We need an air-driven pump with two diaphragms for workshops and small plants that shift oil, water-based paint, slurry and waste water. They have compressed air everywhere and don't want a motor near the wet end. It has to start dry and draw from a drum standing beside it, give 100 L/min of water with a free outlet, and pass grit up to 3.2 mm. Liquids run from 0 to 70 °C. People will shut the outlet on it or let it run dry, and it has to survive both and restart by itself. The relief valves on these air lines are set at 8.6 bar and someone will feed it unregulated, so it must hold that, with half as much again before a housing bursts.

It replaces pumps on existing stands. The inlet is 1 in NPT, facing front, 36.5 mm above the floor. The outlet is 3/4 in NPT, facing the rear, at 254 mm. Hoses take up the rest. Air comes in through 1/4 in NPT, and the exhaust must take a standard 1/2 in NPT muffler. The stands have 3/8 in bolts at 171.5 mm across by 105 mm front to back. Keep the whole thing, muffler included, within 300 mm wide, 260 mm deep and 310 mm high. One person carries it, so 12 kg at most. A fitter should get at the liquid valves and diaphragms with ordinary hand tools.

We expect to sell about 4,000 a year, priced in the middle of the market. We're a light-metal foundry with a machine shop, so tooling has to pay for itself at that number, and one person with hand tools and a small bench press does the assembly. Our pipe-thread tooling cuts no higher a thread than 0.67 of the pitch, so allow for that.

---

**What happens on a bad day**

In normal pumping, air and liquid press on opposite faces of a diaphragm and nearly cancel. The hard cases are a dry start and a shut outlet at 8.6 bar. Running dry, nothing balances the air. With an effective radius of 58 mm, about midway between clamped centre and rim, the thrust is π × 58² × 0.86 = 9.1 kN, and the shaft and its stop must take it. With the outlet shut, pressure tries to push each liquid chamber off. Out to the 78.5 mm seal radius that is π × 78.5² × 0.86 = 16.6 kN.

**Diaphragm size and stroke**

Two diaphragms share one level shaft, so each is pulled back by its partner and the pump can draw liquid without return springs. A 32 mm stroke sweeps 10,570 mm² × 32 = 0.34 L, and 100 L/min takes about 150 double strokes a minute. An effective radius of 45 mm would make a slimmer pump but needs about 245, with more flexing and less time for the valves to close. A radius of 75 mm would run slower, but the seal moves out with it and the force on each chamber rises to about 25 kN. 58 mm is the compromise.

**Four bolts close the liquid end**

The chambers could be screwed to the centre section round their rims. Eight screws a side would carry 2.1 kN each, but that adds sixteen fasteners, and the manifolds still need their own. Instead the manifolds meet the chambers on faces at 45°. Four long 3/8 in bolts draw the manifolds together, and the slanted faces wedge both chambers inward.

At 14 Nm a bolt pulls about 14 / (0.2 × 0.0095) = 7.4 kN. Four give 29 kN, or 14.7 kN at each port. With friction of 0.17 the wedge turns 0.71 of that sideways, so two ports press a chamber on with about 21 kN. That exceeds the 16.6 kN of pressure by 4 kN, which has to squeeze the rubber and cover scatter in the nuts' friction.

A tongue on each chamber bottoms metal to metal in the centre section, so the nuts don't set the seal's squeeze. The 6.5 mm bead is held at 5.4 mm, or 17%. The lower port faces run out through the manifold's skirts because the chambers slide inward as the nuts turn.

**Diaphragm, plates and stop**

The diaphragm is nitrile with a 0.5 mm nylon cloth inside. Over a 23 mm free span, running dry loads the cloth with about 0.86 × 11.5 = 10 N/mm. Its fold measures about 36 mm along the middle, while the longest straight reach at full stroke is 32 mm, so it rolls and doesn't stretch.

A cast outer plate and a pressed steel inner plate clamp the centre. A 2.8 mm spigot on the outer plate meets the inner plate and sets the squeeze of the 3.2 mm pad. The inner plate strikes the end of the bronze sleeve 16 mm from mid stroke. The shaft is 19.03 mm stainless steel. Its 3/8 in studs are the weakest section in tension: 9.1 kN over 50 mm² is 182 MPa, low for alloy steel, but fatigue under repeated dry strokes still needs a sum.

**Reversing without a dead point**

A valve pushed directly by the shaft can halt midway with neither side fed. Here the shaft only gives a signal. Supply air bleeds through 1 mm holes to both ends of a sliding valve piston. Four shallow flutes on the shaft bridge a seal ring 13.6 mm from mid stroke and vent one end through 4 mm passages. The other end then drives the piston across its full 12 mm, with up to π/4 × 24.92² × 0.86 = 419 N.

The valve sits on the front and the muffler plate on the rear. Four 6 in screws pass through the centre section and clamp both. Spent air crosses the hollow centre block on its way out.

**Liquid valves that pass grit**

Flap valves are flatter, but grit held under a flap keeps it open. A free ball turns and offers a fresh face. Each 25 mm nitrile ball lifts 6 mm from an 18 mm bore. That opens 3.9 mm at the seat, and the cage leaves 3.3 mm round a centred ball; when the ball moves aside, the other side opens further. At 100 L/min the seat bore sees 6.6 m/s.

The seat's cone stands at 40° to the axis, so the ball doesn't wedge below a friction of tan 40° = 0.84. Four ribs guide it with 1.2 mm a side for casting scatter, heat and swelling.

**Materials and tooling at this volume**

Iron has 2.7 times the density of aluminium and would break the 12 kg limit. Plastic housings would creep under the bolts' constant load at 70 °C. The manifolds, chambers and centre section are A356 aluminium, gravity die cast and heat treated to T6 before machining. Sand cores form the curved passages and ball cages, which pressure die casting doesn't readily allow. The shapes need draft, core openings at the ports, machining stock and large blends where tubes end.

The small muffler plate needs no sand core and is pressure die cast. The valve body is cast brass, bored to suit its hard-anodised aluminium piston. Shaft, sleeve and seats are turned, inner plates pressed, caps injection moulded, diaphragms and balls compression moulded, and gaskets cut with a steel-rule die.

**Bought parts and assembly**

Bolts, nuts, washers, screws, studs, disc springs, circlips, O-rings, shaft rings and muffler are standard.

1. Fit the rings in the sleeve, press it into the centre section and add its circlip.
2. Build the valve, then clamp valve, gaskets and muffler plate with the four screws.
3. Slide in the shaft. Add stud, disc spring, inner plate, diaphragm and outer plate at each end, and tighten the outer plates against each other.
4. Fit the chambers and clamp them on, then fit the lower balls, seats and O-rings. The O-rings are 1 mm oversize in their pockets and hold the loose parts in.
5. Set this body on the inlet manifold. Load the discharge manifold with its valves and set it on top.
6. Fit the bolts and tighten crosswise until the tongues bottom, then to 14 Nm above the drag of the lock nuts. Take off the clamp and screw in the muffler.

**Check against the brief**

- **Size: met.** 267.4 mm wide (limit 300), 275 mm high (310), and 95.3 + 77 + 58 = 230.3 mm deep with muffler (260).
- **Mass: met by estimate,** at 9 to 10 kg as drawn, which leaves 12 - 10 = 2 kg for a thicker discharge manifold; to be weighed.
- **Port positions and stand bolts: met.** Inlet at 36.5 mm, outlet at 254 mm; 10.5 mm foot slots 171.5 mm apart, open from 45 mm off the middle, take bolts at 105 / 2 = 52.5 mm.
- **NPT threads: sizes and taper met, height missed.** They are 0.67 of the pitch high, under the standard's minimum, and rely on sealant.
- **100 L/min: to be tested.** I estimate 120 to 140 L/min at most. At low speed the pump reverses after about 27 mm, which gives 0.29 L a stroke; if that held at full speed it would need about 175 double strokes a minute.
- **3.2 mm grit: to be tested.** The valves leave at least 3.3 mm on one side of the ball, and at full stroke the outer plate's hexagon stays 4 mm from the chamber's end wall. A hexagon 1.5 mm longer would leave 4 - 1.5 = 2.5 mm and pinch 3.2 mm grit. The outer ends of the plate's ribs are drawn only 3.4 mm from the chamber wall, so that gap must be checked on castings.
- **0 to 70 °C: met for nitrile,** which serves from -12 to 82 °C, but not shown for the bolts. Over their 191 mm, aluminium moves 0.002 mm per degree more than steel, so their load must be calculated at both limits.
- **Listed liquids: to be tested.** Nitrile suits oil, but acid or alkaline waste water attacks aluminium, and slurry wears it. Please name the water's pH; outside about 4 to 8.5 the wetted castings and the valve seats need another metal.
- **8.6 bar: missed.** The crotch of the discharge manifold is estimated near the alloy's yield, and overtightened nuts can crack a manifold. The crotch must be thickened until 8.6 bar, with the nuts at their set torque, leaves it well below yield; the walls have to be worked out and will add weight. That torque is to be printed on the skirt below each pair of nuts, as "14 Nm + drag", in two-pack ink that withstands oil. The chamber's tongue may lift about 0.3 mm at front and rear, leaving the bead 12% squeeze; the least clamp load has to be found, and the rim stiffened if the joint leaks on test.
- **Half as much again before bursting: to be tested.** I expect local yielding in that crotch, but no burst; the thickened one needs its stress worked out at 12.9 bar first.
- **Dry start, stall and restart: missed on dry air, to be tested on oiled air.** At the stop, the sleeve's circlip groove can see 9.1 kN / 83 mm² = 110 MPa, and repeated blows call for an endurance test. The air valve wants oiled air; dry and at its widest play it can stall. The piston needs a closer fit, with the limit found by test on dry air; honing the bores to it will cost machining time. Drawing from a drum isn't shown: dry suction lift has yet to be measured.
- **Hand-tool service: met, but for a torque wrench and a clamp.** Four nuts open the liquid end with a spanner; closing it to 14 Nm takes the torque wrench, and a fitter working alone needs a clamp to hold the chambers on. The muffler is in the way of the clamp's bar and has to be unscrewed first.
- **One-person assembly: to be tested.** The chambers have to be held on until the nuts bite. Two hands can't do that and turn nuts as well, so a workshop bar clamp spans both chambers from the rear. It opens 300 mm and reaches in 120 mm. The bolts stand about 4 mm proud of the chambers' ends, so a wooden block under each jaw, 20 mm thick and 40 mm wide, fits between them and keeps the clamp's arms outside.
- **Middle price and tooling: not costed.** Piece cost, with tooling spread over 4,000 a year, is due before release. Air use is a weak point, at an estimated 24 Nm³/h for 68 L/min against 2.7 bar.

The model below doesn't have the thicker crotch, the piston's closer fit or the printed torque yet. Please don't release it for production until the discharge manifold and the air valve's fit are put right.

design.py (build123d, millimetres) builds the pieces and their assembly, and ends with product, the parts list, where each made piece names the folder of its shop programs. Its other words: bodies: what moves as one, the first standing still; joins: how the copies of a body hold; joints: a tree, each at 0 in the pose drawn; stops: copies that meet at the end of a range; order: each copy with the way it comes from, and how far; show: about six seconds of the product at work; slings: cloth or cord fast to two bodies; yearly: how many are made in a year; spec: the ratings, loads, sizes and flows of such a product. Part 1 of 2:

FILE: design.py
"""Air-operated double diaphragm pump, 1 in, aluminium."""
import math

from build123d import *


INCH = 25.4
DRAFT = 1.2  # the large castings part in the upright plane through the shaft
STOCK = 1.5  # on cast faces that are machined
EDGE_R, BLEND_R = 1.5, 2

# Threads as (major diameter, pitch, tap drill)
UNC_3_8 = (3 / 8 * INCH, INCH / 16, 8)
UNC_1_4 = (1 / 4 * INCH, INCH / 20, 5.1)

# Pipe threads to ASME B1.20.1, as (major diameter at the face, pitch); eight turns take a pipe that is tightened with a wrench
NPT_1, NPT_3_4, NPT_1_2, NPT_1_4 = (33.25, INCH / 11.5), (26.6, INCH / 14), (21.25, INCH / 14), (13.65, INCH / 18)
PIPE_TAPER, PIPE_TURNS, PIPE_RUN_OUT = 1 / 16, 8, 1.75
PIPE_HEIGHT = 0.67  # of the pitch; the crests are about 0.1 lower than the standard's least

# Rims and diaphragms
AXIS_Z, RIM_R, RIM_IN_R, SEAM_X, SEAM = 138, 87.5, 71, 60, 1.2
JOINT_X, LAND_GAP, LAND_R, LAND_ROUND = 58, 2, 73, 3  # two rounded lands pinch the diaphragm inside its bead
FLANGE_X, CHAMBER_X = JOINT_X - LAND_GAP / 2, JOINT_X + LAND_GAP / 2
BEAD_R, BEAD_D, GROOVE_W, GROOVE_DEPTH, GROOVE_CORNER = 78.5, 6.5, 8, 3.4, 0.5  # the bead lies in the chamber's groove
SOCKET_R, TONGUE_PLAY = 85, 0.1  # the chamber's tongue centres it and bottoms in this socket, which sets the squeeze
MEMBRANE_T, PLY_T, PAD_T, PAD_RISE, FOLD_R = 2.4, 0.5, 3.2, 6, 7.5  # the centre pad stands out from the joint
KEY_BEAD_R, KEY_BEAD_D, KEY_GROOVE_W, KEY_GROOVE_DEPTH = 20.5, 4, 6, 1.7  # the pad's bead lies in a groove of the outer plate
OUTER_R, OUTER_T, OUTER_LIP, OUTER_STOCK, HEX_AF, HEX_H = 47, 7, 2, 1.2, 3 / 4 * INCH, 22.5
OUTER_LIP_R, OUTER_RIBS, OUTER_RIB_T, OUTER_RIB_H = 5, 6, 6.5, 17
SPIGOT_D, SPIGOT_H = 25, 2.8  # of the outer plate: it sets the squeeze of the pad and backs the stop
INNER_R, INNER_T, INNER_FLAT_R, INNER_BEND_R, INNER_BEND, STUD_HOLE = 32.5, 2.5, 27, 10, 35, 9.8
DISC_T, STUD_L, STUD_IN_SHAFT, STUD_TAP, STUD_DRILL = 1.1, 1.25 * INCH, 13, 18, 20.5
OUTER_X = JOINT_X + PAD_RISE + SPIGOT_H / 2
INNER_X = OUTER_X - SPIGOT_H - INNER_T

# Shaft and sleeve
STROKE, SHAFT_X, SLEEVE_BORE, SHAFT_PLAY = 32, INNER_X - DISC_T, 3 / 4 * INCH + 0.05, 0.07
SHAFT_D, SLEEVE_X = SLEEVE_BORE - SHAFT_PLAY, INNER_X - STROKE / 2
FLUTES, FLUTE_RUN, FLUTE_R, FLUTE_DEPTH = 4, 7, 3, 0.7
SEAT_OF_SLEEVE, SEAT_LEAD, SLEEVE_TIGHT, SHOULDER_D, WAIST_D, WAIST_W = 32, 0.5, 0.05, 36.5, 27.5, 20
LEAD_R, LEAD_L, MOUTH_D, MOUTH_L = 0.7, 2, 21, 1.5
RING_X, RING_D, RING_W, RING_SECTION = (16, 35), 26.35, 3.2, (4.15, 2.3)  # groove for a 3/4 in glide ring
COLLAR_D, COLLAR_W, COLLAR_EDGE, COLLAR_PLAY = 30.3, 1.6, 2.6, 0.1  # groove for DIN 471 32 x 1.5
GALLERY_D, GALLERY_X, GALLERY_W, VENT_W, FEED_W, FEED_D = 22, 23, 8, 26, 5, 28

# Centre section
BLOCK_W, BLOCK_H, BLOCK_FRONT, PAD_Y, REAR_Y, HUB_R, DISH_X = 78, 104, 41, 42.5, 60, 21, 40
HUB_X, HUB_SPOT_R = SLEEVE_X - COLLAR_EDGE - COLLAR_W - COLLAR_PLAY, 22  # the sleeve's shoulder and circlip bear here
HOLLOW_W, HOLLOW_H, HOLLOW_FRONT = 57, 90, 33  # exhaust hollow
FIN_T, FIN_TOP, RIB_T, RIB_Z = 6, 76, 8.5, (12.5, 38.5)
PORT_PITCH, PORT_D, PORT_Y, EXHAUST_D = 12, 8, 29, 12  # air passages
PILOT_Z, PILOT_D, CHANNEL_W, CHANNEL_DEPTH = 37, 4, 4.5, 2  # the vent outruns the bleed and the leak past the piston
CHANNEL = [(0, PILOT_Z), (0, 28), (13.5, 16), (13.5, 0), (GALLERY_X, 0)]  # pilot air, under the gasket

# Air valve
GASKET_T, GASKET_SQUEEZED = 1.5, 1.25  # at 1.7 kN a screw
VALVE_Y, VALVE_R, VALVE_L, AIR_FACE, AIR_BOSS_R, AIR_HOLE = 64, 20, 102, 95.3, 9.5, 10.5
VALVE_BACK = VALVE_Y - PAD_Y - GASKET_SQUEEZED
FLANGE_W, FLANGE_H, TONGUE_W, EAR_W, LUG_R, LUG_FACE = 39, 90, 20, 60, 6.5, 72.5
SCREW_X, SCREW_Z, SCREW_HOLE, SCREW_L = 18.5, 25.5, 7, 6 * INCH
VALVE_BORE, VALVE_CORE, CAP_BORE, GLAND_Z, CLIP_D, CLIP_W = 25, 20.5, 30, 40, 31.4, 1.3  # groove for DIN 472 30 x 1.2
SEAL_BORE, SEAL_MOUTH, SEAL_LEAD, SEAL_H = 27.5, 28.7, 30, 4.6  # a cap's O-ring passes clear of groove and notch, into a cone
WINDOW_L, WINDOW_W, KEY_W, KEY_Y, KEY_H = 14, 6, 3, 15.5, 2
PISTON_D, PISTON_L, PISTON_TRAVEL, PISTON_ROOT_D, PISTON_EDGE = VALVE_BORE - 0.08, 60, 12, 19, 0.5
POCKET_L, POCKET_W, POCKET_Y, FLAT_Y, BLEED_D, BLEED_Y = PORT_PITCH + WINDOW_W, 14, 4, 8, 1, 10.7
RING_GROOVE_Z = PORT_PITCH + PISTON_TRAVEL / 2
GUIDE_X, GUIDE_D, GUIDE_HOLE, GUIDE_MOUTH, GUIDE_DEPTH = 6, 3, 3.6, 6, 18
CAP_T, CAP_PLAY, CROSS_T, GLAND_H, GLAND_D = 4, 0.15, 2.2, 3, 24.3  # the gland is for a 2 mm cord
GRIP_L, GRIP_H = 14, 3.6
CLIP_Z = GLAND_Z + GLAND_H + CAP_T + CAP_PLAY
NOTCH_Z = CLIP_Z - KEY_H - 2 * CAP_PLAY
EXHAUST_FACE, PLATE_T, PLATE_W, PLATE_H, PLATE_STOCK, MUFFLER_TURNS = 77, 4, 68, 100, 0.5, 6  # muffler plate
PLATE_Y = REAR_Y + GASKET_SQUEEZED
PLATE_BOSS, SCREW_BOSS = EXHAUST_FACE - PLATE_Y, SCREW_L - LUG_FACE - PLATE_Y + 0.5

# Ball valves: the middle of each joint face, with z the way the liquid goes
UPPER, LOWER = Pos(90.5, 0, 71.5) * Rot(Y=45), Pos(110, 0, -85) * Rot(Y=-45)
BOSS_R, SPOT_R = 21, 22.5
SADDLE_R, SADDLE_CORNER, SADDLE_RUN = 24.5, 3, 7  # the lower faces run out through the skirts, for the chambers slide in as the nuts pull
BALL_D, BALL_LIFT, BALL_PLAY, CAGE_R, BAR_W = 25, 6, 1.2, 15.8, 4.5  # the rated solids pass the lifted ball, and the cored ribs clear it when it is warm and swollen
SEAT_D, SEAT_PLAY, SEAT_H, SEAT_BORE, SEAT_MOUTH, SEAT_ANGLE, SEAT_CHAMFER = 34, 0.1, 7, 18, 24, 40, 3.5
BALL_Z = SEAT_H + BALL_D / 2 / math.sin(math.radians(SEAT_ANGLE)) - SEAT_MOUTH / 2 / math.tan(math.radians(SEAT_ANGLE))
BAR_Z = BALL_Z + BALL_LIFT + BALL_D / 2

# Manifolds and bolts
TOP_PASSAGE_R, LOW_PASSAGE_R, BEND_R, PRINT_L = 10, 11, 20, 18
PORT_BLEND, LEG_BLEND, GUSSET_BLEND = 6, 5, 12  # the tubes tie the chambers together with 10.5 kN each, so they end in large blends
OUTLET_Z, OUTLET_FACE, OUTLET_R, TOP_TUBE_R, TOP_BEND_X = 254, 28.6, 21, 16.5, 97.2
INLET_Z, INLET_FACE, INLET_R, LOW_TUBE_R, LOW_SLOPE = 36.5, 34, 23.5, 17.5, 10.5
GUSSET_X, SKIRT_X, BRACKET_Y, SHELF_T, SKIRT_H, SKIRT_R = (96, 104), (125, 132), 48, 11, 39, 15
TOP_SHELF_Z, LOW_SHELF_Z, SPOT_DEPTH = 229.5, 34.5, 1.8
NUT_Z, HEAD_Z = TOP_SHELF_Z - SPOT_DEPTH, LOW_SHELF_Z + SPOT_DEPTH
BOLT_X, BOLT_Y, BOLT_L, BOLT_SHANK, BOLT_THREAD = 116.5, 36, 8.5 * INCH, 8.4, 32
BOLT_HOLE, BOLT_SLOT, NUT_SPOT, HEAD_SPOT, WASHER_T, NUT_H = 10.5, 10.5, 20, 22, 1.6, 8.3
FOOT_X, FOOT_W, FOOT_L, FOOT_T, FOOT_SLOT, FOOT_SLOT_Y = 171.5 / 2, 38, 127, 10.5, 10.5, 45

UP = (Align.CENTER, Align.CENTER, Align.MIN)
DOWN = (Align.CENTER, Align.CENTER, Align.MAX)
RAISED = Pos(0, 0, AXIS_Z)
TOP_PORT, LOW_PORT = RAISED * UPPER, RAISED * LOWER


def facing(y):
    """The plane at y that looks away from the middle."""
    return Plane((0, y, 0), x_dir=(1, 0, 0), z_dir=(0, y, 0))


def outline(points):
    """A polygon; a third number rounds that corner."""
    with BuildSketch() as shape:
        Polygon(*[point[:2] for point in points], align=None)
        for point in points:
            if len(point) == 3:
                fillet(shape.vertices().sort_by_distance(point[:2])[0], point[2])
    return shape.sketch


def mirrored(points):
    """The corners of a symmetric outline, from those of its right half."""
    return points + [(-x, *rest) for x, *rest in reversed(points) if x]


def turned(points, axis=Axis.Z):
    """The outline (x, z) revolved."""
    with BuildPart() as body:
        with BuildSketch(Plane.XZ):
            add(outline(points))
        revolve(axis=axis)
    return body.part


def drafted(points, reach, radius=3):
    """The outline (x, z) drawn to both sides of the parting, with draft."""
    with BuildPart() as body:
        with BuildSketch(Plane.XZ):
            add(outline([(*point, radius) for point in points]))
        extrude(amount=reach, both=True, taper=DRAFT)
    return body.part


def rib(points, z):
    """A level rib with the outline (x, y), which thins away from the parting."""
    tip = RIB_T / 2 - RIM_R * math.tan(math.radians(DRAFT))
    with BuildPart() as body:
        with BuildSketch(Plane.XY.offset(z)):
            add(outline(points))
        extrude(amount=RIB_T, both=True)
        with BuildSketch(Plane.YZ), Locations((0, z)):
            add(outline(mirrored([(0, -RIB_T / 2), (RIM_R, -tip), (RIM_R, tip), (0, RIB_T / 2)])))
        extrude(amount=SKIRT_X[1], mode=Mode.INTERSECT)
        fillet(body.edges(Select.NEW), 1)
    return body.part


def pipe(path, radius):
    with BuildPart() as body:
        with BuildSketch(Plane(path @ 0, x_dir=(0, 1, 0), z_dir=path % 0)):
            Circle(radius)
        sweep(path=path)
    return body.part


def tapped(thread, depth, drilled, point=0):
    """A tapped hole down from z = 0; point is the height of the drill's tip."""
    major, core = thread[0] / 2, thread[2] / 2
    return turned([(0, STOCK), (0, -drilled - point), (core, -drilled), (core, -depth), (major, -depth), (major, STOCK)])


def pipe_sizes(thread, turns):
    """Major diameter, minor diameter and depth of a pipe thread, so many turns in from its face."""
    major, pitch = thread
    d = major - PIPE_TAPER * turns * pitch
    return d, d - 2 * PIPE_HEIGHT * pitch, turns * pitch


def pipe_port(thread):
    """A taper thread down from z = 0, and the bore in which it runs out."""
    (mouth, _, _), (major, minor, depth), (_, end, bored) = (pipe_sizes(thread, n) for n in (0, PIPE_TURNS, PIPE_TURNS + PIPE_RUN_OUT))
    return turned([(0, 0), (0, -bored), (end / 2, -bored), (minor / 2, -depth), (major / 2, -depth), (mouth / 2, 0)])


def drilled(d, depth):
    """A blind hole down from z = 0 with a 140 degree point."""
    return turned([(0, 0), (0, -depth - point_of(d)), (d / 2, -depth), (d / 2, 0)])


def point_of(d):
    return d / 2 * math.tan(math.radians(20))


def screw_places():
    return GridLocations(2 * SCREW_X, 2 * SCREW_Z, 2, 2)


def rim_cut(corners):
    """What is machined off a rim whose land lies at x = 0 and looks along +x; corners are (x, r), from the land outward."""
    edge, top = LAND_R - LAND_ROUND, 8
    return turned([(top, edge - 0.5), (-2 * LAND_ROUND, edge - 0.5), (-2 * LAND_ROUND, edge), (0, edge, LAND_ROUND), *corners,
                   (corners[-1][0], RIM_R + 1), (top, RIM_R + 1)], Axis.X)


def valve_face():
    """The outline that valve flange, gasket and pad share."""
    with BuildSketch() as face:
        Rectangle(FLANGE_W, 2 * SCREW_Z)
        RectangleRounded(TONGUE_W, FLANGE_H, 6)
        SlotOverall(EAR_W, 2 * LUG_R - 2)
        with Locations((0, SCREW_Z), (0, -SCREW_Z)):
            SlotCenterToCenter(2 * SCREW_X, 2 * LUG_R)
        fillet([v for v in face.vertices() if abs(v.X) in (FLANGE_W / 2, TONGUE_W / 2) and abs(v.Y) < PILOT_Z], 2)
    return face.sketch


def air_dish():
    """The room behind the right diaphragm, with the cored half of the sleeve's seat."""
    core_r, end = SEAT_OF_SLEEVE / 2 - 1.2, SEAM_X + STOCK
    return turned([(0, 0), (end + 10, 0), (end + 10, RIM_IN_R), (end, RIM_IN_R), (50, RIM_IN_R - 0.8, 6), (DISH_X, 58, 8), (DISH_X, HUB_SPOT_R + 4),
                   (HUB_X + STOCK, HUB_SPOT_R + 2), (HUB_X + STOCK, core_r), (0, core_r - 1)], Axis.X)


def exhaust_hollow():
    """The room in the block, open to the rear, between the screws' lugs and round the web that carries the sleeve."""
    with BuildPart() as hollow:
        with BuildSketch(Plane.XZ.offset(-REAR_Y - STOCK)) as plan:
            RectangleRounded(HOLLOW_W, HOLLOW_H, 7)
            with GridLocations(HOLLOW_W, 2 * SCREW_Z, 2, 2):
                SlotCenterToCenter(HOLLOW_W - 2 * SCREW_X, 2 * LUG_R, mode=Mode.SUBTRACT)
            fillet([v for v in plan.vertices() if abs(v.X) > HOLLOW_W / 2 - 1 and abs(v.Y) < SCREW_Z + LUG_R + 1], 4)
        extrude(amount=REAR_Y + STOCK + HOLLOW_FRONT, taper=DRAFT)
        with BuildSketch(Plane.YZ):
            add(outline([(-PAD_Y, -HUB_R - 3), (HUB_R, -HUB_R - 1, 10), (HUB_R, HUB_R + 1, 10), (-PAD_Y, HUB_R + 3)]))
        extrude(amount=BLOCK_W, both=True, mode=Mode.SUBTRACT)
        fillet(hollow.edges().group_by(Axis.Y)[0], EDGE_R)
    return hollow.part


def centre_casting():
    with BuildPart() as centre:
        add(turned([(32, 0), (SEAM_X + 1 + STOCK, 0), (SEAM_X + 1 + STOCK, RIM_IN_R - 1), (SEAM_X + 1, RIM_R),
                    (45.5, RIM_R, EDGE_R), (44.5, 76, 2), (36, 69, 12), (32, 38)], Axis.X))
        for z in (RIB_Z[0], -RIB_Z[0]):
            add(rib([(21.5, -30), (48, -30), (48, -84), (22.7, -84, 2)], z))
            fillet(centre.edges(Select.NEW), EDGE_R)
        for z in (RIB_Z[1], -RIB_Z[1]):
            add(rib([(25.5, -30), (50, -30), (50, -77), (27, -73, 18)], z))
            fillet(centre.edges(Select.NEW), EDGE_R)
        mirror(about=Plane.YZ)
        for reach in (BLOCK_FRONT, -REAR_Y - STOCK):
            with BuildSketch(Plane.XZ):
                RectangleRounded(BLOCK_W, BLOCK_H, 3)
            extrude(amount=abs(reach), dir=(0, -reach, 0), taper=DRAFT)
        with BuildSketch(Plane.YZ):  # fins above and below the block
            root = BLOCK_H / 2 - 0.3
            add(outline(mirrored([(FIN_T, 0), (FIN_T, root), (FIN_T / 2, root, 2.5), (FIN_T / 2, FIN_TOP, FIN_T / 2 - 0.1)])))
            mirror(about=Plane.XZ)
        extrude(amount=48, both=True)
        with BuildSketch(facing(-BLOCK_FRONT)):
            add(valve_face())
        extrude(amount=PAD_Y + STOCK - BLOCK_FRONT, taper=5)
        for turn in (0, 180):
            with BuildSketch(facing(-PAD_Y - STOCK).rotated((0, turn, 0))):
                with BuildLine():
                    FilletPolyline(*CHANNEL, radius=5)
                    offset(amount=CHANNEL_W / 2)
                make_face()
            extrude(amount=CHANNEL_DEPTH + STOCK, dir=(0, 1, 0), taper=5, mode=Mode.SUBTRACT)
        add([exhaust_hollow(), air_dish(), air_dish().rotate(Axis.Y, 180)], mode=Mode.SUBTRACT)
    return centre.part


def make_centre_section():
    with BuildPart() as centre:
        add(centre_casting())
        with Locations(facing(-PAD_Y)):
            Box(2 * 21, BLOCK_H, STOCK, align=UP, mode=Mode.SUBTRACT)
            with Locations((0, 0), (0, SCREW_Z), (0, -SCREW_Z)):
                Box(EAR_W + 2, 2 * LUG_R + 1, STOCK, align=UP, mode=Mode.SUBTRACT)
            with screw_places():
                Hole(SCREW_HOLE / 2, PAD_Y + REAR_Y + STOCK)
            Hole(PORT_D / 2, PAD_Y)
        with Locations(facing(REAR_Y)):
            Box(PLATE_W + 2, BLOCK_H, STOCK + 1, align=UP, mode=Mode.SUBTRACT)
            Hole(EXHAUST_D / 2, REAR_Y)
        Cylinder(SEAT_OF_SLEEVE / 2, 2 * JOINT_X, rotation=(0, 90, 0), mode=Mode.SUBTRACT)
        with BuildPart(mode=Mode.PRIVATE) as side:  # the upper port and the upper pilot belong to the right dish
            add(Pos(X=FLANGE_X) * rim_cut([(0, SOCKET_R), (SEAM_X - SEAM / 2 - FLANGE_X, SOCKET_R)]))
            with Locations(Plane.YZ.offset(HUB_X)):
                Cylinder(HUB_SPOT_R, 2 * STOCK, align=UP)
                Cone(SEAT_OF_SLEEVE / 2 - SEAT_LEAD, SEAT_OF_SLEEVE / 2 + SEAT_LEAD, 2 * SEAT_LEAD, align=DOWN)
            with Locations(Plane.YZ.offset(DISH_X)):
                add(Pos(-PORT_Y, PORT_PITCH) * drilled(PORT_D, DISH_X + PORT_D))
            with Locations(facing(-PAD_Y)):
                add(Pos(0, PORT_PITCH) * drilled(PORT_D, PAD_Y - PORT_Y))
                add(Pos(GALLERY_X, 0) * drilled(PILOT_D, PAD_Y - GALLERY_D / 2))
        add([side.part, side.part.rotate(Axis.Y, 180)], mode=Mode.SUBTRACT)
    return centre.part


def liquid_room():
    """The inside of a chamber."""
    start, floor = FLANGE_X - STOCK, OUTER_X + HEX_H + STROKE / 2 + 4  # the rated solids pass the hexagon at full stroke
    return turned([(start - 10, 0), (floor, 0), (floor, 14, 2), (102.5, 17, 3), (98, 35, 10), (91.5, 49, 4), (86, 58, 8), (72, 69, 6),
                   (start, RIM_IN_R), (start - 10, RIM_IN_R + 0.5)], Axis.X)


def ball_cage(top):
    """Four ribs that guide a ball, and cross above it as its stop."""
    guide, start = BALL_D / 2 + BALL_PLAY, SEAT_H - STOCK
    with BuildPart() as cage:
        with BuildSketch(Plane.XY.offset(top)):
            Rectangle(2 * BOSS_R - 6, BAR_W)
            Rectangle(BAR_W, 2 * BOSS_R - 6)
        extrude(amount=start - top, taper=1)
        add(turned([(0, 0), (guide + 0.25, 0), (guide - 0.25, BAR_Z, 8), (0, BAR_Z)]), mode=Mode.SUBTRACT)
    return cage.part


def lower_cage():
    """The lower ball's pocket, which opens into the chamber on all sides of the stop."""
    return LOWER * (turned([(0, -12), (CAGE_R, -12), (CAGE_R, 43), (0, 43)]) - ball_cage(45))

def chamber_casting():
    start = FLANGE_X - STOCK
    roof = UPPER.position.X + UPPER.position.Z + STOCK * math.sqrt(2)  # x + z on the cast upper port face
    with BuildPart() as chamber:
        add(turned([(start - STOCK, 0), (117, 0), (115, 27, EDGE_R), (110, 28, EDGE_R), (108, 49.5, 2), (98.5, 52, EDGE_R), (97.5, 57, 4),
                    (87.5, 80, 4), (86.5, RIM_R, EDGE_R), (start, RIM_R), (start - STOCK, RIM_IN_R - 1)], Axis.X))
        with BuildPart():  # pad of the upper port
            add(drafted([(76, 44), (108, 44), (108, RIM_R), (76, RIM_R)], BRACKET_Y))
            with BuildSketch(Plane.YZ):
                Polygon((-24, 42), (24, 42), (42, 75), (0, 84), (-42, 75), align=None)
            extrude(amount=SKIRT_X[0], mode=Mode.INTERSECT)
        add(drafted([(50, -110), (135, -110), (135, roof - 135), (50, roof - 50)], RIM_R + 1), mode=Mode.INTERSECT)
        add(LOWER * turned([(0, -2 * STOCK), (BOSS_R, -STOCK), (BOSS_R, 45), (0, 45)]))
        for side in (1, -1):
            add(rib([(84, 30 * side), (107, 30 * side), (106.5, 53 * side, 3), (89, 84.5 * side, 1.5), (84, 85.5 * side)], 0))
            fillet(chamber.edges(Select.NEW), 1)
        add(rib([(84, -71), (89.5, -70, 2), (111, -33, 5), (112, 0, 50), (111, 33, 5), (89.5, 70, 2), (84, 71)], 44))
        add(rib([(78, -47), (90, -46.5, 10), (109, -41, 4), (116, 0, 30), (109, 41, 4), (90, 46.5, 10), (78, 47)], -70))
        fillet(chamber.edges(Select.NEW).filter_by(lambda edge: edge.center().Z > -67 and abs(edge.center().Y) > BOSS_R + 1), 6)
        add([liquid_room(), lower_cage()], mode=Mode.SUBTRACT)
    return chamber.part

def make_liquid_chamber():
    near, far, outside = BEAD_R - GROOVE_W / 2, BEAD_R + GROOVE_W / 2, SOCKET_R - TONGUE_PLAY
    groove = [(0, near - GROOVE_CORNER), (-GROOVE_CORNER, near), (-GROOVE_DEPTH, near, GROOVE_CORNER), (-GROOVE_DEPTH, far, GROOVE_CORNER)]
    tongue = [(LAND_GAP, far), (LAND_GAP, outside - GROOVE_CORNER), (LAND_GAP - GROOVE_CORNER, outside), (CHAMBER_X - SEAM_X - SEAM / 2, outside)]
    with BuildPart() as chamber:
        add(chamber_casting())
        add(Pos(X=CHAMBER_X) * Rot(Z=180) * rim_cut(groove + tongue), mode=Mode.SUBTRACT)
        with Locations(UPPER):
            Box(70, 130, 10, align=UP, mode=Mode.SUBTRACT)
            Hole(SEAT_BORE / 2, 25)
        with Locations(LOWER):
            Cylinder(SPOT_R, 5, align=DOWN, mode=Mode.SUBTRACT)
            Cylinder(SEAT_D / 2, SEAT_H, align=UP, mode=Mode.SUBTRACT)
    return chamber.part


def bracket(shelf_z, way, gusset):
    """Gusset, shelf and skirt at a manifold's end. Heights count along way (1: up) from the shelf's outer face; gusset is its edge (y, height, radius)."""
    (g0, g1), (s0, s1), end = GUSSET_X, SKIRT_X, gusset[-1][1] - 4
    section = [(g0, SHELF_T), (s0, SHELF_T), (s0, SKIRT_H + 4), (s1, SKIRT_H + 4), (s1, 0), (g1, 0), (g1, end), (g0, end)]
    edge = [(0, SKIRT_H, 100), (BRACKET_Y, SKIRT_H - 1, SKIRT_R), *gusset]
    with BuildPart() as body:
        add(drafted([(x, shelf_z + way * h) for x, h in section], BRACKET_Y + 1))
        with BuildSketch(Plane.YZ.offset(g0 - 1)):
            add(outline(mirrored([(y, shelf_z + way * h, r) for y, h, r in edge])))
        extrude(amount=s1 - g0 + 2, mode=Mode.INTERSECT)
        fillet(body.edges(Select.NEW), EDGE_R)
    return body.part


def open_slot(width, start, end):
    """A cast slot along +y that widens toward its mouth."""
    flare = (end - start) * math.tan(math.radians(DRAFT))
    return outline(mirrored([(width / 2, start, width / 2 - 0.5), (width / 2 + flare, end)]))


def top_path():
    with BuildLine() as path:
        run = Line((0, OUTLET_Z), (TOP_BEND_X, OUTLET_Z))
        JernArc(run @ 1, run % 1, BEND_R, -115)
    return Plane.XZ * path.wire()


def top_core():
    """The passage of the discharge manifold, with its three core prints."""
    with BuildPart() as core:
        add(pipe(top_path(), TOP_PASSAGE_R))
        add(TOP_PORT * turned([(0, -PRINT_L), (CAGE_R, -PRINT_L), (CAGE_R, 35, CAGE_R - 1), (0, 35)]))
        add(TOP_PORT * ball_cage(BAR_Z + 6), mode=Mode.SUBTRACT)
        mirror(about=Plane.YZ)
        with Locations(facing(OUTLET_FACE + PRINT_L)), Locations((0, -OUTLET_Z)):
            Cone(9.5, 10.8, OUTLET_FACE + PRINT_L, align=DOWN)
    return core.part


def top_casting():
    with BuildPart() as manifold:
        add(pipe(top_path(), TOP_TUBE_R))
        mirror(about=Plane.YZ)
        add(Pos(0, 0, OUTLET_Z) * Rot(X=-90) * turned([(0, -7), (OUTLET_R + 0.2, -6, 8), (OUTLET_R - 0.7, OUTLET_FACE + STOCK), (0, OUTLET_FACE + STOCK)]))
        fillet(manifold.edges(Select.NEW), PORT_BLEND)
        split(bisect_by=Plane.YZ)
        add(TOP_PORT * turned([(0, -2 * STOCK), (BOSS_R, -STOCK), (BOSS_R, 41, BOSS_R - 1), (0, 41)]))
        fillet(manifold.edges(Select.NEW).filter_by_position(Axis.X, 2 * OUTLET_R, GUSSET_X[0]), LEG_BLEND)
        add(bracket(TOP_SHELF_Z, -1, [(BRACKET_Y, -13, 20), (0, -49.5, 30)]))
        fillet(manifold.edges(Select.NEW), BLEND_R)
        add(drafted([(108, 204), (128, 204), (128, 222), (108, 222)], TOP_TUBE_R))  # joins leg and skirt
        mirror(about=Plane.YZ)
        add(top_core(), mode=Mode.SUBTRACT)
    return manifold.part


def make_discharge_manifold():
    with BuildPart() as manifold:
        add(top_casting())
        with Locations(TOP_PORT, Rot(Z=180) * TOP_PORT):
            Cylinder(SPOT_R, 5, align=DOWN, mode=Mode.SUBTRACT)
            Cylinder(SEAT_D / 2, SEAT_H, align=UP, mode=Mode.SUBTRACT)
        with Locations(facing(OUTLET_FACE)), Locations((0, -OUTLET_Z)):  # 3/4-14 NPT
            Cylinder(OUTLET_R + 1, 5, align=UP, mode=Mode.SUBTRACT)
            add(pipe_port(NPT_3_4), mode=Mode.SUBTRACT)
        with Locations((0, 0, NUT_Z)), GridLocations(2 * BOLT_X, 2 * BOLT_Y, 2, 2):
            Cylinder(NUT_SPOT / 2, 5, align=UP, mode=Mode.SUBTRACT)
            Hole(BOLT_HOLE / 2, SHELF_T)
    return manifold.part


def low_path(past):
    """The middle of the right branch, from past its port to beyond the inlet."""
    port, way = Vector(LOW_PORT.position.X, LOW_PORT.position.Z), Vector(1, -1).normalized()
    with BuildLine() as path:
        Line(port - way * past, port)
        bend = JernArc(port, way, BEND_R, -135 - LOW_SLOPE)
        PolarLine(bend @ 1, 100, direction=bend % 1)
    return Plane.XZ * path.wire()


def low_core():
    """The passage of the inlet manifold, with its three core prints."""
    with BuildPart() as core:
        add(pipe(low_path(PRINT_L), LOW_PASSAGE_R))
        split(bisect_by=Plane.YZ)
        mirror(about=Plane.YZ)
        add(Pos(0, 0, INLET_Z) * Rot(X=90) * turned([(0, -13), (12.8, -13, 10), (13.8, INLET_FACE + PRINT_L), (0, INLET_FACE + PRINT_L)]))
    return core.part


def foot():
    tip, thin = FOOT_L / 2, FOOT_L / 2 * math.tan(math.radians(DRAFT))
    with BuildPart() as body:
        with BuildSketch(Plane.XY.offset(-FOOT_T)) as plan:
            add(outline(mirrored([(FOOT_W / 2 - thin, -tip, 5), (FOOT_W / 2, 0, 50), (FOOT_W / 2 - thin, tip, 5)])))
            for turn in (0, 180):
                add(Rot(Z=turn) * open_slot(FOOT_SLOT, FOOT_SLOT_Y, tip + 1), mode=Mode.SUBTRACT)
            fillet([v for v in plan.vertices() if abs(v.X) < FOOT_SLOT and abs(v.Y) > tip - 1], 2.5)
        extrude(amount=3 * FOOT_T)
        with BuildSketch(Plane.YZ):
            add(outline(mirrored([(0, -STOCK - thin), (tip + 1, -STOCK), (tip + 1, FOOT_T - thin), (0, FOOT_T, 100)])))
        extrude(amount=FOOT_W, both=True, mode=Mode.INTERSECT)
        fillet(body.edges(Select.NEW).filter_by(lambda edge: edge.center().Z > 0), EDGE_R)
    return body.part


def low_blend():
    """Where the right branch runs into its gusset."""
    branch, wall = low_path(1).edges().sort_by(SortBy.LENGTH)[-1], GUSSET_X[0] + 0.7
    with BuildPart() as blend:
        with Locations((wall, 0, 0)):
            Box(2, 2 * BRACKET_Y, 2 * BRACKET_Y, align=(Align.MIN, Align.CENTER, Align.CENTER))
        with Locations(Plane(branch @ 0, x_dir=(0, 1, 0), z_dir=branch % 0)):
            Cylinder(LOW_TUBE_R - 0.1, 40)
        split(bisect_by=Plane.YZ.offset(wall + 1), keep=Keep.BOTTOM)
        fillet(blend.faces().filter_by(GeomType.CYLINDER).edges().filter_by(GeomType.ELLIPSE), GUSSET_BLEND)
        Box(2 * SKIRT_X[0], 2 * (LOW_TUBE_R + GUSSET_BLEND + 3), LOW_SHELF_Z + SHELF_T - 1, align=UP, mode=Mode.INTERSECT)
    return blend.part


def low_casting():
    face = LOW_PORT.position.X - LOW_PORT.position.Z - STOCK * math.sqrt(2)  # x - z on the cast port face
    with BuildPart() as manifold:
        add(pipe(low_path(0.5), LOW_TUBE_R))
        split(bisect_by=Plane.YZ)
        add(bracket(LOW_SHELF_Z, 1, [(BRACKET_Y, -1.5, 3), (36.5, -9, 12), (35.5, -29, 2)]))
        add(low_blend())
        with BuildSketch(Plane.XY.offset(LOW_SHELF_Z - 1)):  # for the bolts' square necks
            add(Pos(X=BOLT_X) * open_slot(BOLT_SLOT, BOLT_Y - BOLT_SLOT + 1, BRACKET_Y + 1))
            mirror(about=Plane.XZ)
        extrude(amount=SHELF_T + 2, mode=Mode.SUBTRACT)
        add(drafted([(98, 38), (128, 38), (128, 128 - face), (98, 98 - face)], 25))  # saddle of the port
        add(Pos(X=FOOT_X) * foot())
        mirror(about=Plane.YZ)
        add(Pos(0, 0, INLET_Z) * Rot(X=90) * turned([(0, -19), (INLET_R + 0.7, -19, 18), (INLET_R - 0.5, INLET_FACE + STOCK), (0, INLET_FACE + STOCK)]))
        fillet(manifold.edges(Select.NEW), PORT_BLEND)
        add(low_core(), mode=Mode.SUBTRACT)
    return manifold.part


def make_inlet_manifold():
    with BuildPart() as manifold:
        add(low_casting())
        split(bisect_by=Plane.XY)
        with BuildPart(mode=Mode.PRIVATE) as saddle:
            with BuildSketch():
                SlotCenterPoint((SADDLE_RUN / 2, 0), (SADDLE_RUN, 0), 2 * SADDLE_R)
            extrude(amount=20)
            fillet(saddle.edges().group_by(Axis.Z)[0], SADDLE_CORNER)
        with Locations(LOW_PORT, Rot(Z=180) * LOW_PORT):
            add(saddle.part, mode=Mode.SUBTRACT)
        with Locations(facing(-INLET_FACE)), Locations((0, INLET_Z)):  # 1-11.5 NPT
            Cylinder(INLET_R + 1, 5, align=UP, mode=Mode.SUBTRACT)
            add(pipe_port(NPT_1), mode=Mode.SUBTRACT)
        with Locations((0, 0, HEAD_Z)), GridLocations(2 * BOLT_X, 2 * BOLT_Y, 2, 2):
            Cylinder(HEAD_SPOT / 2, 10, align=DOWN, mode=Mode.SUBTRACT)
    return manifold.part


def valve_core():
    """One half of the cored bore."""
    return turned([(0, 0), (VALVE_CORE / 2, 0), (VALVE_CORE / 2 + 1.4, VALVE_L / 2 + 5), (0, VALVE_L / 2 + 5)])


def valve_casting():
    end, nose = VALVE_L / 2 + STOCK, AIR_FACE - VALVE_Y + STOCK
    with BuildPart() as valve:
        add(turned([(0, -end - 1), (VALVE_R, -end), (VALVE_R, end), (0, end + 1)]))
        with BuildSketch(Plane.XZ):
            add(valve_face())
        extrude(amount=VALVE_BACK + STOCK, dir=(0, 1, 0), taper=DRAFT)
        with BuildSketch(Plane.XZ), Locations((0, SCREW_Z), (0, -SCREW_Z)):
            SlotCenterToCenter(2 * SCREW_X, 2 * LUG_R)
        extrude(amount=LUG_FACE - VALVE_Y + 0.5, taper=3)
        add(Rot(X=90) * turned([(0, 0), (AIR_BOSS_R + 2, 0), (AIR_BOSS_R, nose), (0, nose)]))
        fillet(valve.edges(Select.NEW), BLEND_R)
        add([valve_core(), Rot(Y=180) * valve_core()], mode=Mode.SUBTRACT)
    return valve.part


def make_valve_body():
    ledge, lead = GLAND_Z + SEAL_H, (SEAL_MOUTH - SEAL_BORE) / 2 / math.tan(math.radians(SEAL_LEAD))
    with BuildPart() as valve:
        add(valve_casting())
        Cylinder(VALVE_BORE / 2, 2 * VALVE_L, mode=Mode.SUBTRACT)
        with Locations(Location(), Rot(Y=180)):
            for d, z in ((SEAL_BORE, GLAND_Z), (CAP_BORE, ledge), (2 * VALVE_R + 2, VALVE_L / 2)):
                with Locations((0, 0, z)):  # bore of the O-ring, seat of the cap, end face
                    Cylinder(d / 2, VALVE_L, align=UP, mode=Mode.SUBTRACT)
            with Locations((0, 0, ledge)):
                Cone(SEAL_BORE / 2, SEAL_MOUTH / 2, lead, align=DOWN, mode=Mode.SUBTRACT)
            with Locations((0, 0, CLIP_Z)):
                Cylinder(CLIP_D / 2, CLIP_W, align=UP, mode=Mode.SUBTRACT)
        with BuildSketch(Plane.XY.offset(NOTCH_Z), Plane.XY.rotated((0, 180, 0)).offset(NOTCH_Z)):  # notches that keep the caps from turning
            SlotCenterPoint((0, KEY_Y - KEY_W), (0, KEY_Y), KEY_W)
        extrude(amount=VALVE_L, mode=Mode.SUBTRACT)
        with Locations(facing(VALVE_BACK)):
            Box(2 * EAR_W, VALVE_L, STOCK, align=UP, mode=Mode.SUBTRACT)
            with Locations((0, PILOT_Z), (0, -PILOT_Z)):
                Hole(PILOT_D / 2, VALVE_BACK)
        with BuildSketch(facing(VALVE_BACK)), GridLocations(0, PORT_PITCH, 1, 3):
            SlotOverall(WINDOW_L, WINDOW_W)
        extrude(amount=-VALVE_BACK, mode=Mode.SUBTRACT)
        with Locations(facing(VALVE_Y - LUG_FACE)), screw_places():
            Cylinder(5, VALVE_R, align=UP, mode=Mode.SUBTRACT)
            Hole(SCREW_HOLE / 2, 2 * VALVE_R)
        with Locations(facing(VALVE_Y - AIR_FACE)):  # 1/4-18 NPT
            Cylinder(AIR_BOSS_R + 1, 5, align=UP, mode=Mode.SUBTRACT)
            add(pipe_port(NPT_1_4), mode=Mode.SUBTRACT)
            Hole(AIR_HOLE / 2, AIR_FACE - VALVE_Y)
    return valve.part


def make_valve_piston():
    with BuildPart() as piston:
        Cylinder(PISTON_D / 2, PISTON_L)
        chamfer(piston.edges().filter_by(GeomType.CIRCLE), PISTON_EDGE)
        with BuildSketch(Plane.XZ), Locations((PISTON_D / 2, RING_GROOVE_Z), (PISTON_D / 2, -RING_GROOVE_Z)):
            Rectangle(PISTON_D - PISTON_ROOT_D, WINDOW_W)
        revolve(axis=Axis.Z, mode=Mode.SUBTRACT)
        with Locations(facing(-FLAT_Y)):  # supply passes along this flat to both grooves
            Box(PISTON_D, 2 * RING_GROOVE_Z, PISTON_D, align=UP, mode=Mode.SUBTRACT)
        with BuildSketch(facing(POCKET_Y)):  # joins one port to the exhaust
            RectangleRounded(POCKET_W, POCKET_L, 3)
        extrude(amount=PISTON_D, mode=Mode.SUBTRACT)
        with Locations((0, -BLEED_Y, PISTON_L / 2), (0, -BLEED_Y, -PISTON_L / 2)):
            Cylinder(BLEED_D / 2, PISTON_L - 2 * RING_GROOVE_Z, mode=Mode.SUBTRACT)
        add(Pos(GUIDE_X, 0, PISTON_L / 2) * drilled(GUIDE_HOLE, GUIDE_DEPTH), mode=Mode.SUBTRACT)
        with Locations((GUIDE_X, 0, PISTON_L / 2)):
            Cone(0, GUIDE_MOUTH / 2, GUIDE_MOUTH / 2, align=DOWN, mode=Mode.SUBTRACT)
    return piston.part


def valve_cap():
    """Its gland starts at z = 0; a cross of ribs stops the piston, and leaves the bleed hole free."""
    rim, top, stop = CAP_BORE / 2 - 0.1, GLAND_H + CAP_T, (PISTON_L + PISTON_TRAVEL) / 2 - GLAND_Z
    reach, land = BLEED_Y - 1.5 * BLEED_D, SEAL_BORE / 2 - 0.1
    with BuildPart() as cap:
        with BuildSketch(Plane.XY.offset(GLAND_H)):
            Rectangle(VALVE_BORE, CROSS_T)
            Rectangle(CROSS_T, VALVE_BORE)
        extrude(amount=stop - GLAND_H, taper=1)
        add(turned([(reach - 0.2, stop), (reach, 0), (rim, 0), (rim, stop)]), mode=Mode.SUBTRACT)
        add(turned([(0, GLAND_H), (9.6, GLAND_H, 0.8), (9.8, 0), (GLAND_D / 2, 0), (GLAND_D / 2, GLAND_H, 0.3), (land, GLAND_H), (land, SEAL_H),
                    (rim, SEAL_H), (rim, top), (0, top)]))
        with BuildSketch(Plane.XY.offset(top - KEY_H)):
            SlotCenterPoint((0, KEY_Y - KEY_W), (0, KEY_Y - 0.1), KEY_W - 0.3)
        extrude(amount=KEY_H)
    return cap.part


def make_bottom_cap():
    """Pliers pull it by its rib; piston and top cap are then pushed out from below."""
    with BuildPart() as cap:
        add(valve_cap())
        with BuildSketch(Plane.XY.offset(GLAND_H + CAP_T)):
            SlotOverall(GRIP_L, CROSS_T)
        extrude(amount=GRIP_H, taper=1)
    return cap.part


def make_top_cap():
    with BuildPart() as cap:
        add(valve_cap())
        with Locations((GUIDE_X, 0, GLAND_H)):
            Cone(GUIDE_D / 2 - 0.25, GUIDE_D / 2, GUIDE_DEPTH + 6, align=DOWN)
    return cap.part


def make_valve_gasket():
    with BuildPart() as gasket:
        with BuildSketch():
            add(valve_face())
            with screw_places():
                Circle(SCREW_HOLE / 2, mode=Mode.SUBTRACT)
            with GridLocations(0, PORT_PITCH, 1, 3):
                SlotOverall(WINDOW_L, PORT_D, mode=Mode.SUBTRACT)
            with Locations((0, PILOT_Z), (0, -PILOT_Z)):
                Circle(PILOT_D / 2 + 0.5, mode=Mode.SUBTRACT)
        extrude(amount=GASKET_T)
    return gasket.part


def make_muffler_gasket():
    with BuildPart() as gasket:
        with BuildSketch():
            RectangleRounded(PLATE_W, PLATE_H, 4)
            RectangleRounded(HOLLOW_W - 2, 2 * SCREW_Z - 2 * LUG_R - 3, 5, mode=Mode.SUBTRACT)
            with screw_places():
                Circle(SCREW_HOLE / 2, mode=Mode.SUBTRACT)
        extrude(amount=GASKET_T)
    return gasket.part


def plate_pins():
    """The cored holes of the muffler plate."""
    with BuildPart() as pins, Locations((0, 0, -PLATE_STOCK)):
        Cone(8.4, 8, PLATE_BOSS + PLATE_STOCK, align=UP)
        with screw_places():
            Cone(2.25, 1.5, SCREW_BOSS + PLATE_STOCK, align=UP)
    return pins.part


def plate_casting():
    with BuildPart() as plate:
        with BuildSketch(Plane.XY.offset(-PLATE_STOCK)):
            RectangleRounded(PLATE_W, PLATE_H, 4)
        extrude(amount=PLATE_T + PLATE_STOCK, taper=3)
        rim = plate.edges().group_by(Axis.Z)[-1]
        with BuildSketch(Plane.XY.offset(PLATE_T - 1)):
            with GridLocations(0, 2 * SCREW_Z, 1, 2):
                SlotOverall(PLATE_W - 4, 3.5)
            for side in (1, -1):
                SlotOverall(PLATE_H + 10, 3.5, rotation=math.degrees(math.atan2(SCREW_Z, side * SCREW_X)))
        extrude(amount=10, taper=3)
        with Locations((0, 0, PLATE_T)):
            Cone(15.6, 15.2, PLATE_BOSS - PLATE_T, align=UP)
            with screw_places():
                Cone(7, 6.5, SCREW_BOSS - PLATE_T, align=UP)
        fillet([edge for edge in plate.edges().filter_by_position(Axis.Z, PLATE_T - 0.1, PLATE_T + 0.1) if edge not in rim], 0.8)
        add(plate_pins(), mode=Mode.SUBTRACT)
    return plate.part


def make_muffler_plate():
    with BuildPart() as plate:
        add(plate_casting())
        split(bisect_by=Plane.XY)
        add(Pos(Z=PLATE_BOSS) * pipe_port(NPT_1_2), mode=Mode.SUBTRACT)  # 1/2-14 NPT
        with screw_places():
            Hole(UNC_1_4[0] / 2)
    return plate.part

def make_shaft():
    r = SHAFT_D / 2
    with BuildPart() as shaft:
        add(turned([(0, -SHAFT_X), (r - LEAD_R, -SHAFT_X), (r, LEAD_L - SHAFT_X), (r, SHAFT_X - LEAD_L), (r - LEAD_R, SHAFT_X), (0, SHAFT_X)]))
        with Locations(Pos(Z=SHAFT_X), Rot(X=180) * Pos(Z=SHAFT_X)):
            add(tapped(UNC_3_8, STUD_TAP, STUD_DRILL, point_of(UNC_3_8[2])), mode=Mode.SUBTRACT)
        with BuildPart(mode=Mode.PRIVATE) as flute:  # shallow pilot flutes, which bridge an inner ring at each end of the stroke
            with BuildSketch(Plane.XZ):
                SlotCenterToCenter(FLUTE_RUN, 2 * FLUTE_R, rotation=90)
                split(bisect_by=Plane.YZ)
            revolve(axis=Axis.Z)
        with PolarLocations(r - FLUTE_DEPTH + FLUTE_R, FLUTES, 180 / FLUTES):
            add(flute.part, mode=Mode.SUBTRACT)
    return shaft.part

def make_sleeve():
    """Pressed in up to its shoulder; a circlip backs the other end."""
    outer, inner, mouth = (SEAT_OF_SLEEVE + SLEEVE_TIGHT) / 2, SLEEVE_BORE / 2, MOUTH_D / 2
    step, lead = SLEEVE_X - MOUTH_L, mouth - inner
    with BuildPart() as sleeve:
        with BuildSketch(Plane.XZ):
            Polygon((mouth, -SLEEVE_X), (SHOULDER_D / 2, -SLEEVE_X), (SHOULDER_D / 2, -HUB_X), (outer, -HUB_X), (outer, SLEEVE_X - LEAD_L), (outer - LEAD_R, SLEEVE_X),
                    (mouth, SLEEVE_X), (mouth, step), (inner, step - lead), (inner, lead - step), (mouth, -step), align=None)
            with Locations(*[(0, side * x) for x in RING_X for side in (1, -1)]):
                Rectangle(RING_D, RING_W, mode=Mode.SUBTRACT)
            Rectangle(GALLERY_D, VENT_W, mode=Mode.SUBTRACT)
            with Locations((0, GALLERY_X), (0, -GALLERY_X)):
                Rectangle(GALLERY_D, GALLERY_W, mode=Mode.SUBTRACT)
            with Locations((outer, 0)):
                Rectangle(2 * outer - WAIST_D, WAIST_W, mode=Mode.SUBTRACT)
            with Locations((outer, GALLERY_X), (outer, -GALLERY_X)):
                Rectangle(2 * outer - FEED_D, FEED_W, mode=Mode.SUBTRACT)
            with Locations((outer, HUB_X + COLLAR_PLAY + COLLAR_W / 2)):
                Rectangle(2 * outer - COLLAR_D, COLLAR_W, mode=Mode.SUBTRACT)
        revolve(axis=Axis.Z)
        with Locations((0, 0, 0), (0, 0, GALLERY_X), (0, 0, -GALLERY_X)):
            Cylinder(PILOT_D / 2, 2 * SEAT_OF_SLEEVE, rotation=(90, 0, 0), mode=Mode.SUBTRACT)
    return sleeve.part


def membrane_line():
    """The middle of a diaphragm at mid stroke, from the axis to its bead."""
    with BuildLine() as line:
        flat = Line((0, PAD_RISE), (OUTER_R - 1, PAD_RISE))
        foot = JernArc(flat @ 1, flat % 1, 4, 75)
        fold = JernArc(foot @ 1, foot % 1, FOLD_R, -150)
        heel = 3 * (1 - math.cos(math.radians(75)))
        drop = PolarLine(fold @ 1, ((fold @ 1).Y - heel) / math.sin(math.radians(75)), -75)
        toe = JernArc(drop @ 1, drop % 1, 3, 75)
        Line(toe @ 1, (BEAD_R, 0))
    return line.wire()


def membrane(thickness):
    """The section of a sheet along the middle of a diaphragm."""
    with BuildSketch() as section:
        with BuildLine():
            add(membrane_line())
            offset(amount=thickness / 2)
        make_face()
    return section.sketch


def make_diaphragm_ply():
    """Nylon cloth in the middle of the rubber, which carries the pressure."""
    with BuildPart() as ply:
        with BuildSketch(Plane.XZ):
            add(membrane(PLY_T))
            split(bisect_by=Plane.YZ.offset(SPIGOT_D / 2 + 0.2))
            split(bisect_by=Plane.YZ.offset(BEAD_R), keep=Keep.BOTTOM)
        revolve(axis=Axis.Z)
    return ply.part


def make_diaphragm():
    with BuildPart() as diaphragm:
        with BuildSketch(Plane.XZ):
            add(membrane(MEMBRANE_T))
            with Locations((0, PAD_RISE)):
                RectangleRounded(2 * OUTER_R - 4, PAD_T, 0.35)
            with Locations((KEY_BEAD_R, PAD_RISE + PAD_T / 2)):
                Circle(KEY_BEAD_D / 2)
            with Locations((BEAD_R, GROOVE_DEPTH / 2)):
                Circle(BEAD_D / 2)
            split(bisect_by=Plane.YZ.offset(SPIGOT_D / 2 + 0.2))
        revolve(axis=Axis.Z)
        add(make_diaphragm_ply(), mode=Mode.SUBTRACT)
    return diaphragm.part


def inner_line():
    """The face of the inner plate that lies against the diaphragm."""
    with BuildLine() as line:
        flat = Line((0, INNER_T), (INNER_FLAT_R, INNER_T))
        JernArc(flat @ 1, flat % 1, INNER_BEND_R + INNER_T, -INNER_BEND)
    return line.wire()


def make_inner_plate():
    with BuildPart() as plate:
        with BuildSketch(Plane.XZ):
            with BuildLine():
                add(inner_line())
                offset(amount=INNER_T, side=Side.RIGHT)
            make_face()
        revolve(axis=Axis.Z)
        Cylinder(INNER_R, 4 * INNER_T, mode=Mode.INTERSECT)
        Hole(STUD_HOLE / 2)
    return plate.part


def outer_casting():
    near, far = KEY_BEAD_R - KEY_GROOVE_W / 2, KEY_BEAD_R + KEY_GROOVE_W / 2
    with BuildPart() as plate:
        add(turned([(0, -SPIGOT_H - OUTER_STOCK), (SPIGOT_D / 2 + OUTER_STOCK, -SPIGOT_H - OUTER_STOCK), (SPIGOT_D / 2 + 2, -OUTER_STOCK, 1.5),
                    (near - 0.4, -OUTER_STOCK), (near + 0.4, KEY_GROOVE_DEPTH, 2), (far - 0.4, KEY_GROOVE_DEPTH, 2), (far + 0.4, -OUTER_STOCK),
                    (OUTER_R - 0.1, -OUTER_STOCK), (OUTER_R, OUTER_LIP), (OUTER_R - 0.2, OUTER_T, EDGE_R), (0, OUTER_T)]))
        with BuildSketch(Plane.XY.offset(OUTER_T)), PolarLocations(OUTER_R / 2 - 1, OUTER_RIBS):
            SlotOverall(OUTER_R - 6, OUTER_RIB_T)
        extrude(amount=OUTER_RIB_H - OUTER_T, taper=3)
        add(turned([(HEX_AF / 2 + 6, HEX_H), (HEX_AF / 2 + 6, OUTER_RIB_H), (OUTER_R, OUTER_T + 1), (OUTER_R, HEX_H)]), mode=Mode.SUBTRACT)
        with BuildSketch(Plane.XY.offset(OUTER_T)):
            RegularPolygon(HEX_AF / 2 + 0.2, 6, major_radius=False)
        extrude(amount=HEX_H - OUTER_T, taper=1)
        fillet(plate.faces().filter_by(Plane.XY).sort_by(SortBy.AREA)[-2].inner_wires().edges(), EDGE_R)
    return plate.part


def make_outer_plate():
    with BuildPart() as plate:
        add(outer_casting())
        add(turned([(0, -SPIGOT_H), (SPIGOT_D / 2, -SPIGOT_H), (SPIGOT_D / 2, 0), (OUTER_R + 1, 0, OUTER_LIP_R),
                    (OUTER_R + 1, HEX_H), (0, HEX_H)]), mode=Mode.INTERSECT)
        add(Pos(Z=-SPIGOT_H) * Rot(X=180) * tapped(UNC_3_8, STUD_TAP, STUD_DRILL, point_of(UNC_3_8[2])), mode=Mode.SUBTRACT)
    return plate.part


def make_valve_seat():
    outer, cone = (SEAT_D - SEAT_PLAY) / 2, (SEAT_MOUTH - SEAT_BORE) / 2 / math.tan(math.radians(SEAT_ANGLE))
    return turned([(SEAT_BORE / 2, 0), (outer - SEAT_CHAMFER, 0), (outer, SEAT_CHAMFER), (outer, SEAT_H),
                   (SEAT_MOUTH / 2, SEAT_H), (SEAT_BORE / 2, SEAT_H - cone)])


def make_valve_ball():
    with BuildPart() as ball:
        Sphere(BALL_D / 2)
    return ball.part


# Bought parts
def make_ring(bore, outside, height):
    return turned([(bore / 2, 0), (outside / 2, 0), (outside / 2, height), (bore / 2, height)])


def make_o_ring(bore, cord):
    with BuildPart() as ring:
        Torus((bore + cord) / 2, cord / 2)
    return ring.part


def make_carriage_bolt():
    d = UNC_3_8[0]
    with BuildPart() as bolt:
        with BuildSketch(Plane.XZ):
            Ellipse(10.5, 5)
            Rectangle(11, 6, align=(Align.MIN, Align.MAX), mode=Mode.INTERSECT)
        revolve(axis=Axis.Z)
        Box(d + 0.2, d + 0.2, 5, align=UP)
        Cylinder(BOLT_SHANK / 2, BOLT_L, align=UP)  # the thread is rolled up from the shank
        with Locations((0, 0, BOLT_L)):
            Cylinder(d / 2, BOLT_THREAD, align=DOWN)
        chamfer(bolt.edges().sort_by(Axis.Z)[-1], 1)
    return bolt.part


def make_nut():
    flats = 9 / 16 * INCH
    with BuildPart() as nut:
        with BuildSketch():
            RegularPolygon(flats / 2, 6, major_radius=False)
        extrude(amount=NUT_H)
        face, corner = flats / 2 - 0.2, flats / 2 + 1.5
        add(turned([(0, 0), (face, 0), (corner, 1), (corner, NUT_H - 1), (face, NUT_H), (0, NUT_H)]), mode=Mode.INTERSECT)
        Hole(UNC_3_8[0] / 2)
    return nut.part


def make_socket_screw(d, length, head_d, head_h):
    with BuildPart() as screw:
        Cylinder(d / 2, length, align=DOWN)
        if head_h:
            Cylinder(head_d / 2, head_h, align=UP)
        chamfer(screw.edges().sort_by(Axis.Z)[0], 0.5)
        chamfer(screw.edges().sort_by(Axis.Z)[-1], 0.5)
        with BuildSketch(Plane.XY.offset(head_h)):
            RegularPolygon(3 / 16 * INCH / 2, 6, major_radius=False)
        extrude(amount=-3.5, mode=Mode.SUBTRACT)
    return screw.part


def make_snap_ring():
    with BuildPart() as ring:
        with BuildSketch():
            Circle(CLIP_D / 2)
            with Locations((0, -0.6)):
                Circle(CLIP_D / 2 - 2.4, mode=Mode.SUBTRACT)
            with Locations((4.7, -12), (-4.7, -12)):
                Circle(2.2)
                Circle(1, mode=Mode.SUBTRACT)
            Rectangle(5.2, CLIP_D, align=(Align.CENTER, Align.MAX), mode=Mode.SUBTRACT)
        extrude(amount=1.2)
    return ring.part


def make_circlip():
    inner, lug, gap = COLLAR_D / 2, 5.2, 4.7
    with BuildPart() as ring:
        with BuildSketch():
            with Locations((0, 0.7)):
                Circle(inner + 2.9)
            Rectangle(gap + 10, inner + lug, align=(Align.CENTER, Align.MAX))
            Circle(inner + lug, mode=Mode.INTERSECT)
            Circle(inner, mode=Mode.SUBTRACT)
            Rectangle(gap, 2 * inner, align=(Align.CENTER, Align.MAX), mode=Mode.SUBTRACT)
            with Locations((4.85, -17.2), (-4.85, -17.2)):
                Circle(1.25, mode=Mode.SUBTRACT)
        extrude(amount=1.5)
    return ring.part


def make_muffler():
    """On the rear."""
    tip, _, length = pipe_sizes(NPT_1_2, MUFFLER_TURNS)
    with BuildPart() as muffler:
        add(turned([(7, -length), (tip / 2, -length), (NPT_1_2[0] / 2, 0), (NPT_1_2[0] / 2, 10), (20, 10, 2), (20, 58, 2), (0, 58), (0, 53), (15, 53), (15, 15), (7, 15)]))
        with BuildSketch(Plane.XY.offset(2)):
            RegularPolygon(12, 6, major_radius=False)
            Circle(7, mode=Mode.SUBTRACT)
        extrude(amount=8)
        with Locations((0, 0, 34)), PolarLocations(17.5, 12):
            Box(8, 2.5, 32, mode=Mode.SUBTRACT)
    return muffler.part


SIDES = [RAISED, RAISED * Rot(Z=180)]  # right, left
ENDS = [side * Rot(Y=90) for side in SIDES]  # z outward along the shaft
PORTS = [side * port for port in (LOWER, UPPER) for side in SIDES]
VALVE = RAISED * Pos(Y=-VALVE_Y)
VALVE_ENDS = [VALVE, VALVE * Rot(Y=180)]
BOLTS = [Pos(x * BOLT_X, y * BOLT_Y) for x in (1, -1) for y in (-1, 1)]

if __name__ == "__main__":
    chamber, diaphragm, ply, inner, outer = make_liquid_chamber(), make_diaphragm(), make_diaphragm_ply(), make_inner_plate(), make_outer_plate()
    seat, ball, seat_ring, cap_ring = make_valve_seat(), make_valve_ball(), make_o_ring(30, 2.5), make_o_ring(24, 2)
    bolt, nut, washer, snap_ring = make_carriage_bolt(), make_nut(), make_ring(10.3, 18.6, WASHER_T), make_snap_ring()
    screw, stud = make_socket_screw(UNC_1_4[0], SCREW_L, 3 / 8 * INCH, UNC_1_4[0]), make_socket_screw(UNC_3_8[0], STUD_L, 0, 0)
    disc, ring_middle = make_ring(10.2, 20, DISC_T), (SHAFT_D + RING_D) / 2
    shaft_ring = make_ring(ring_middle - RING_SECTION[0], ring_middle + RING_SECTION[0], RING_SECTION[1])
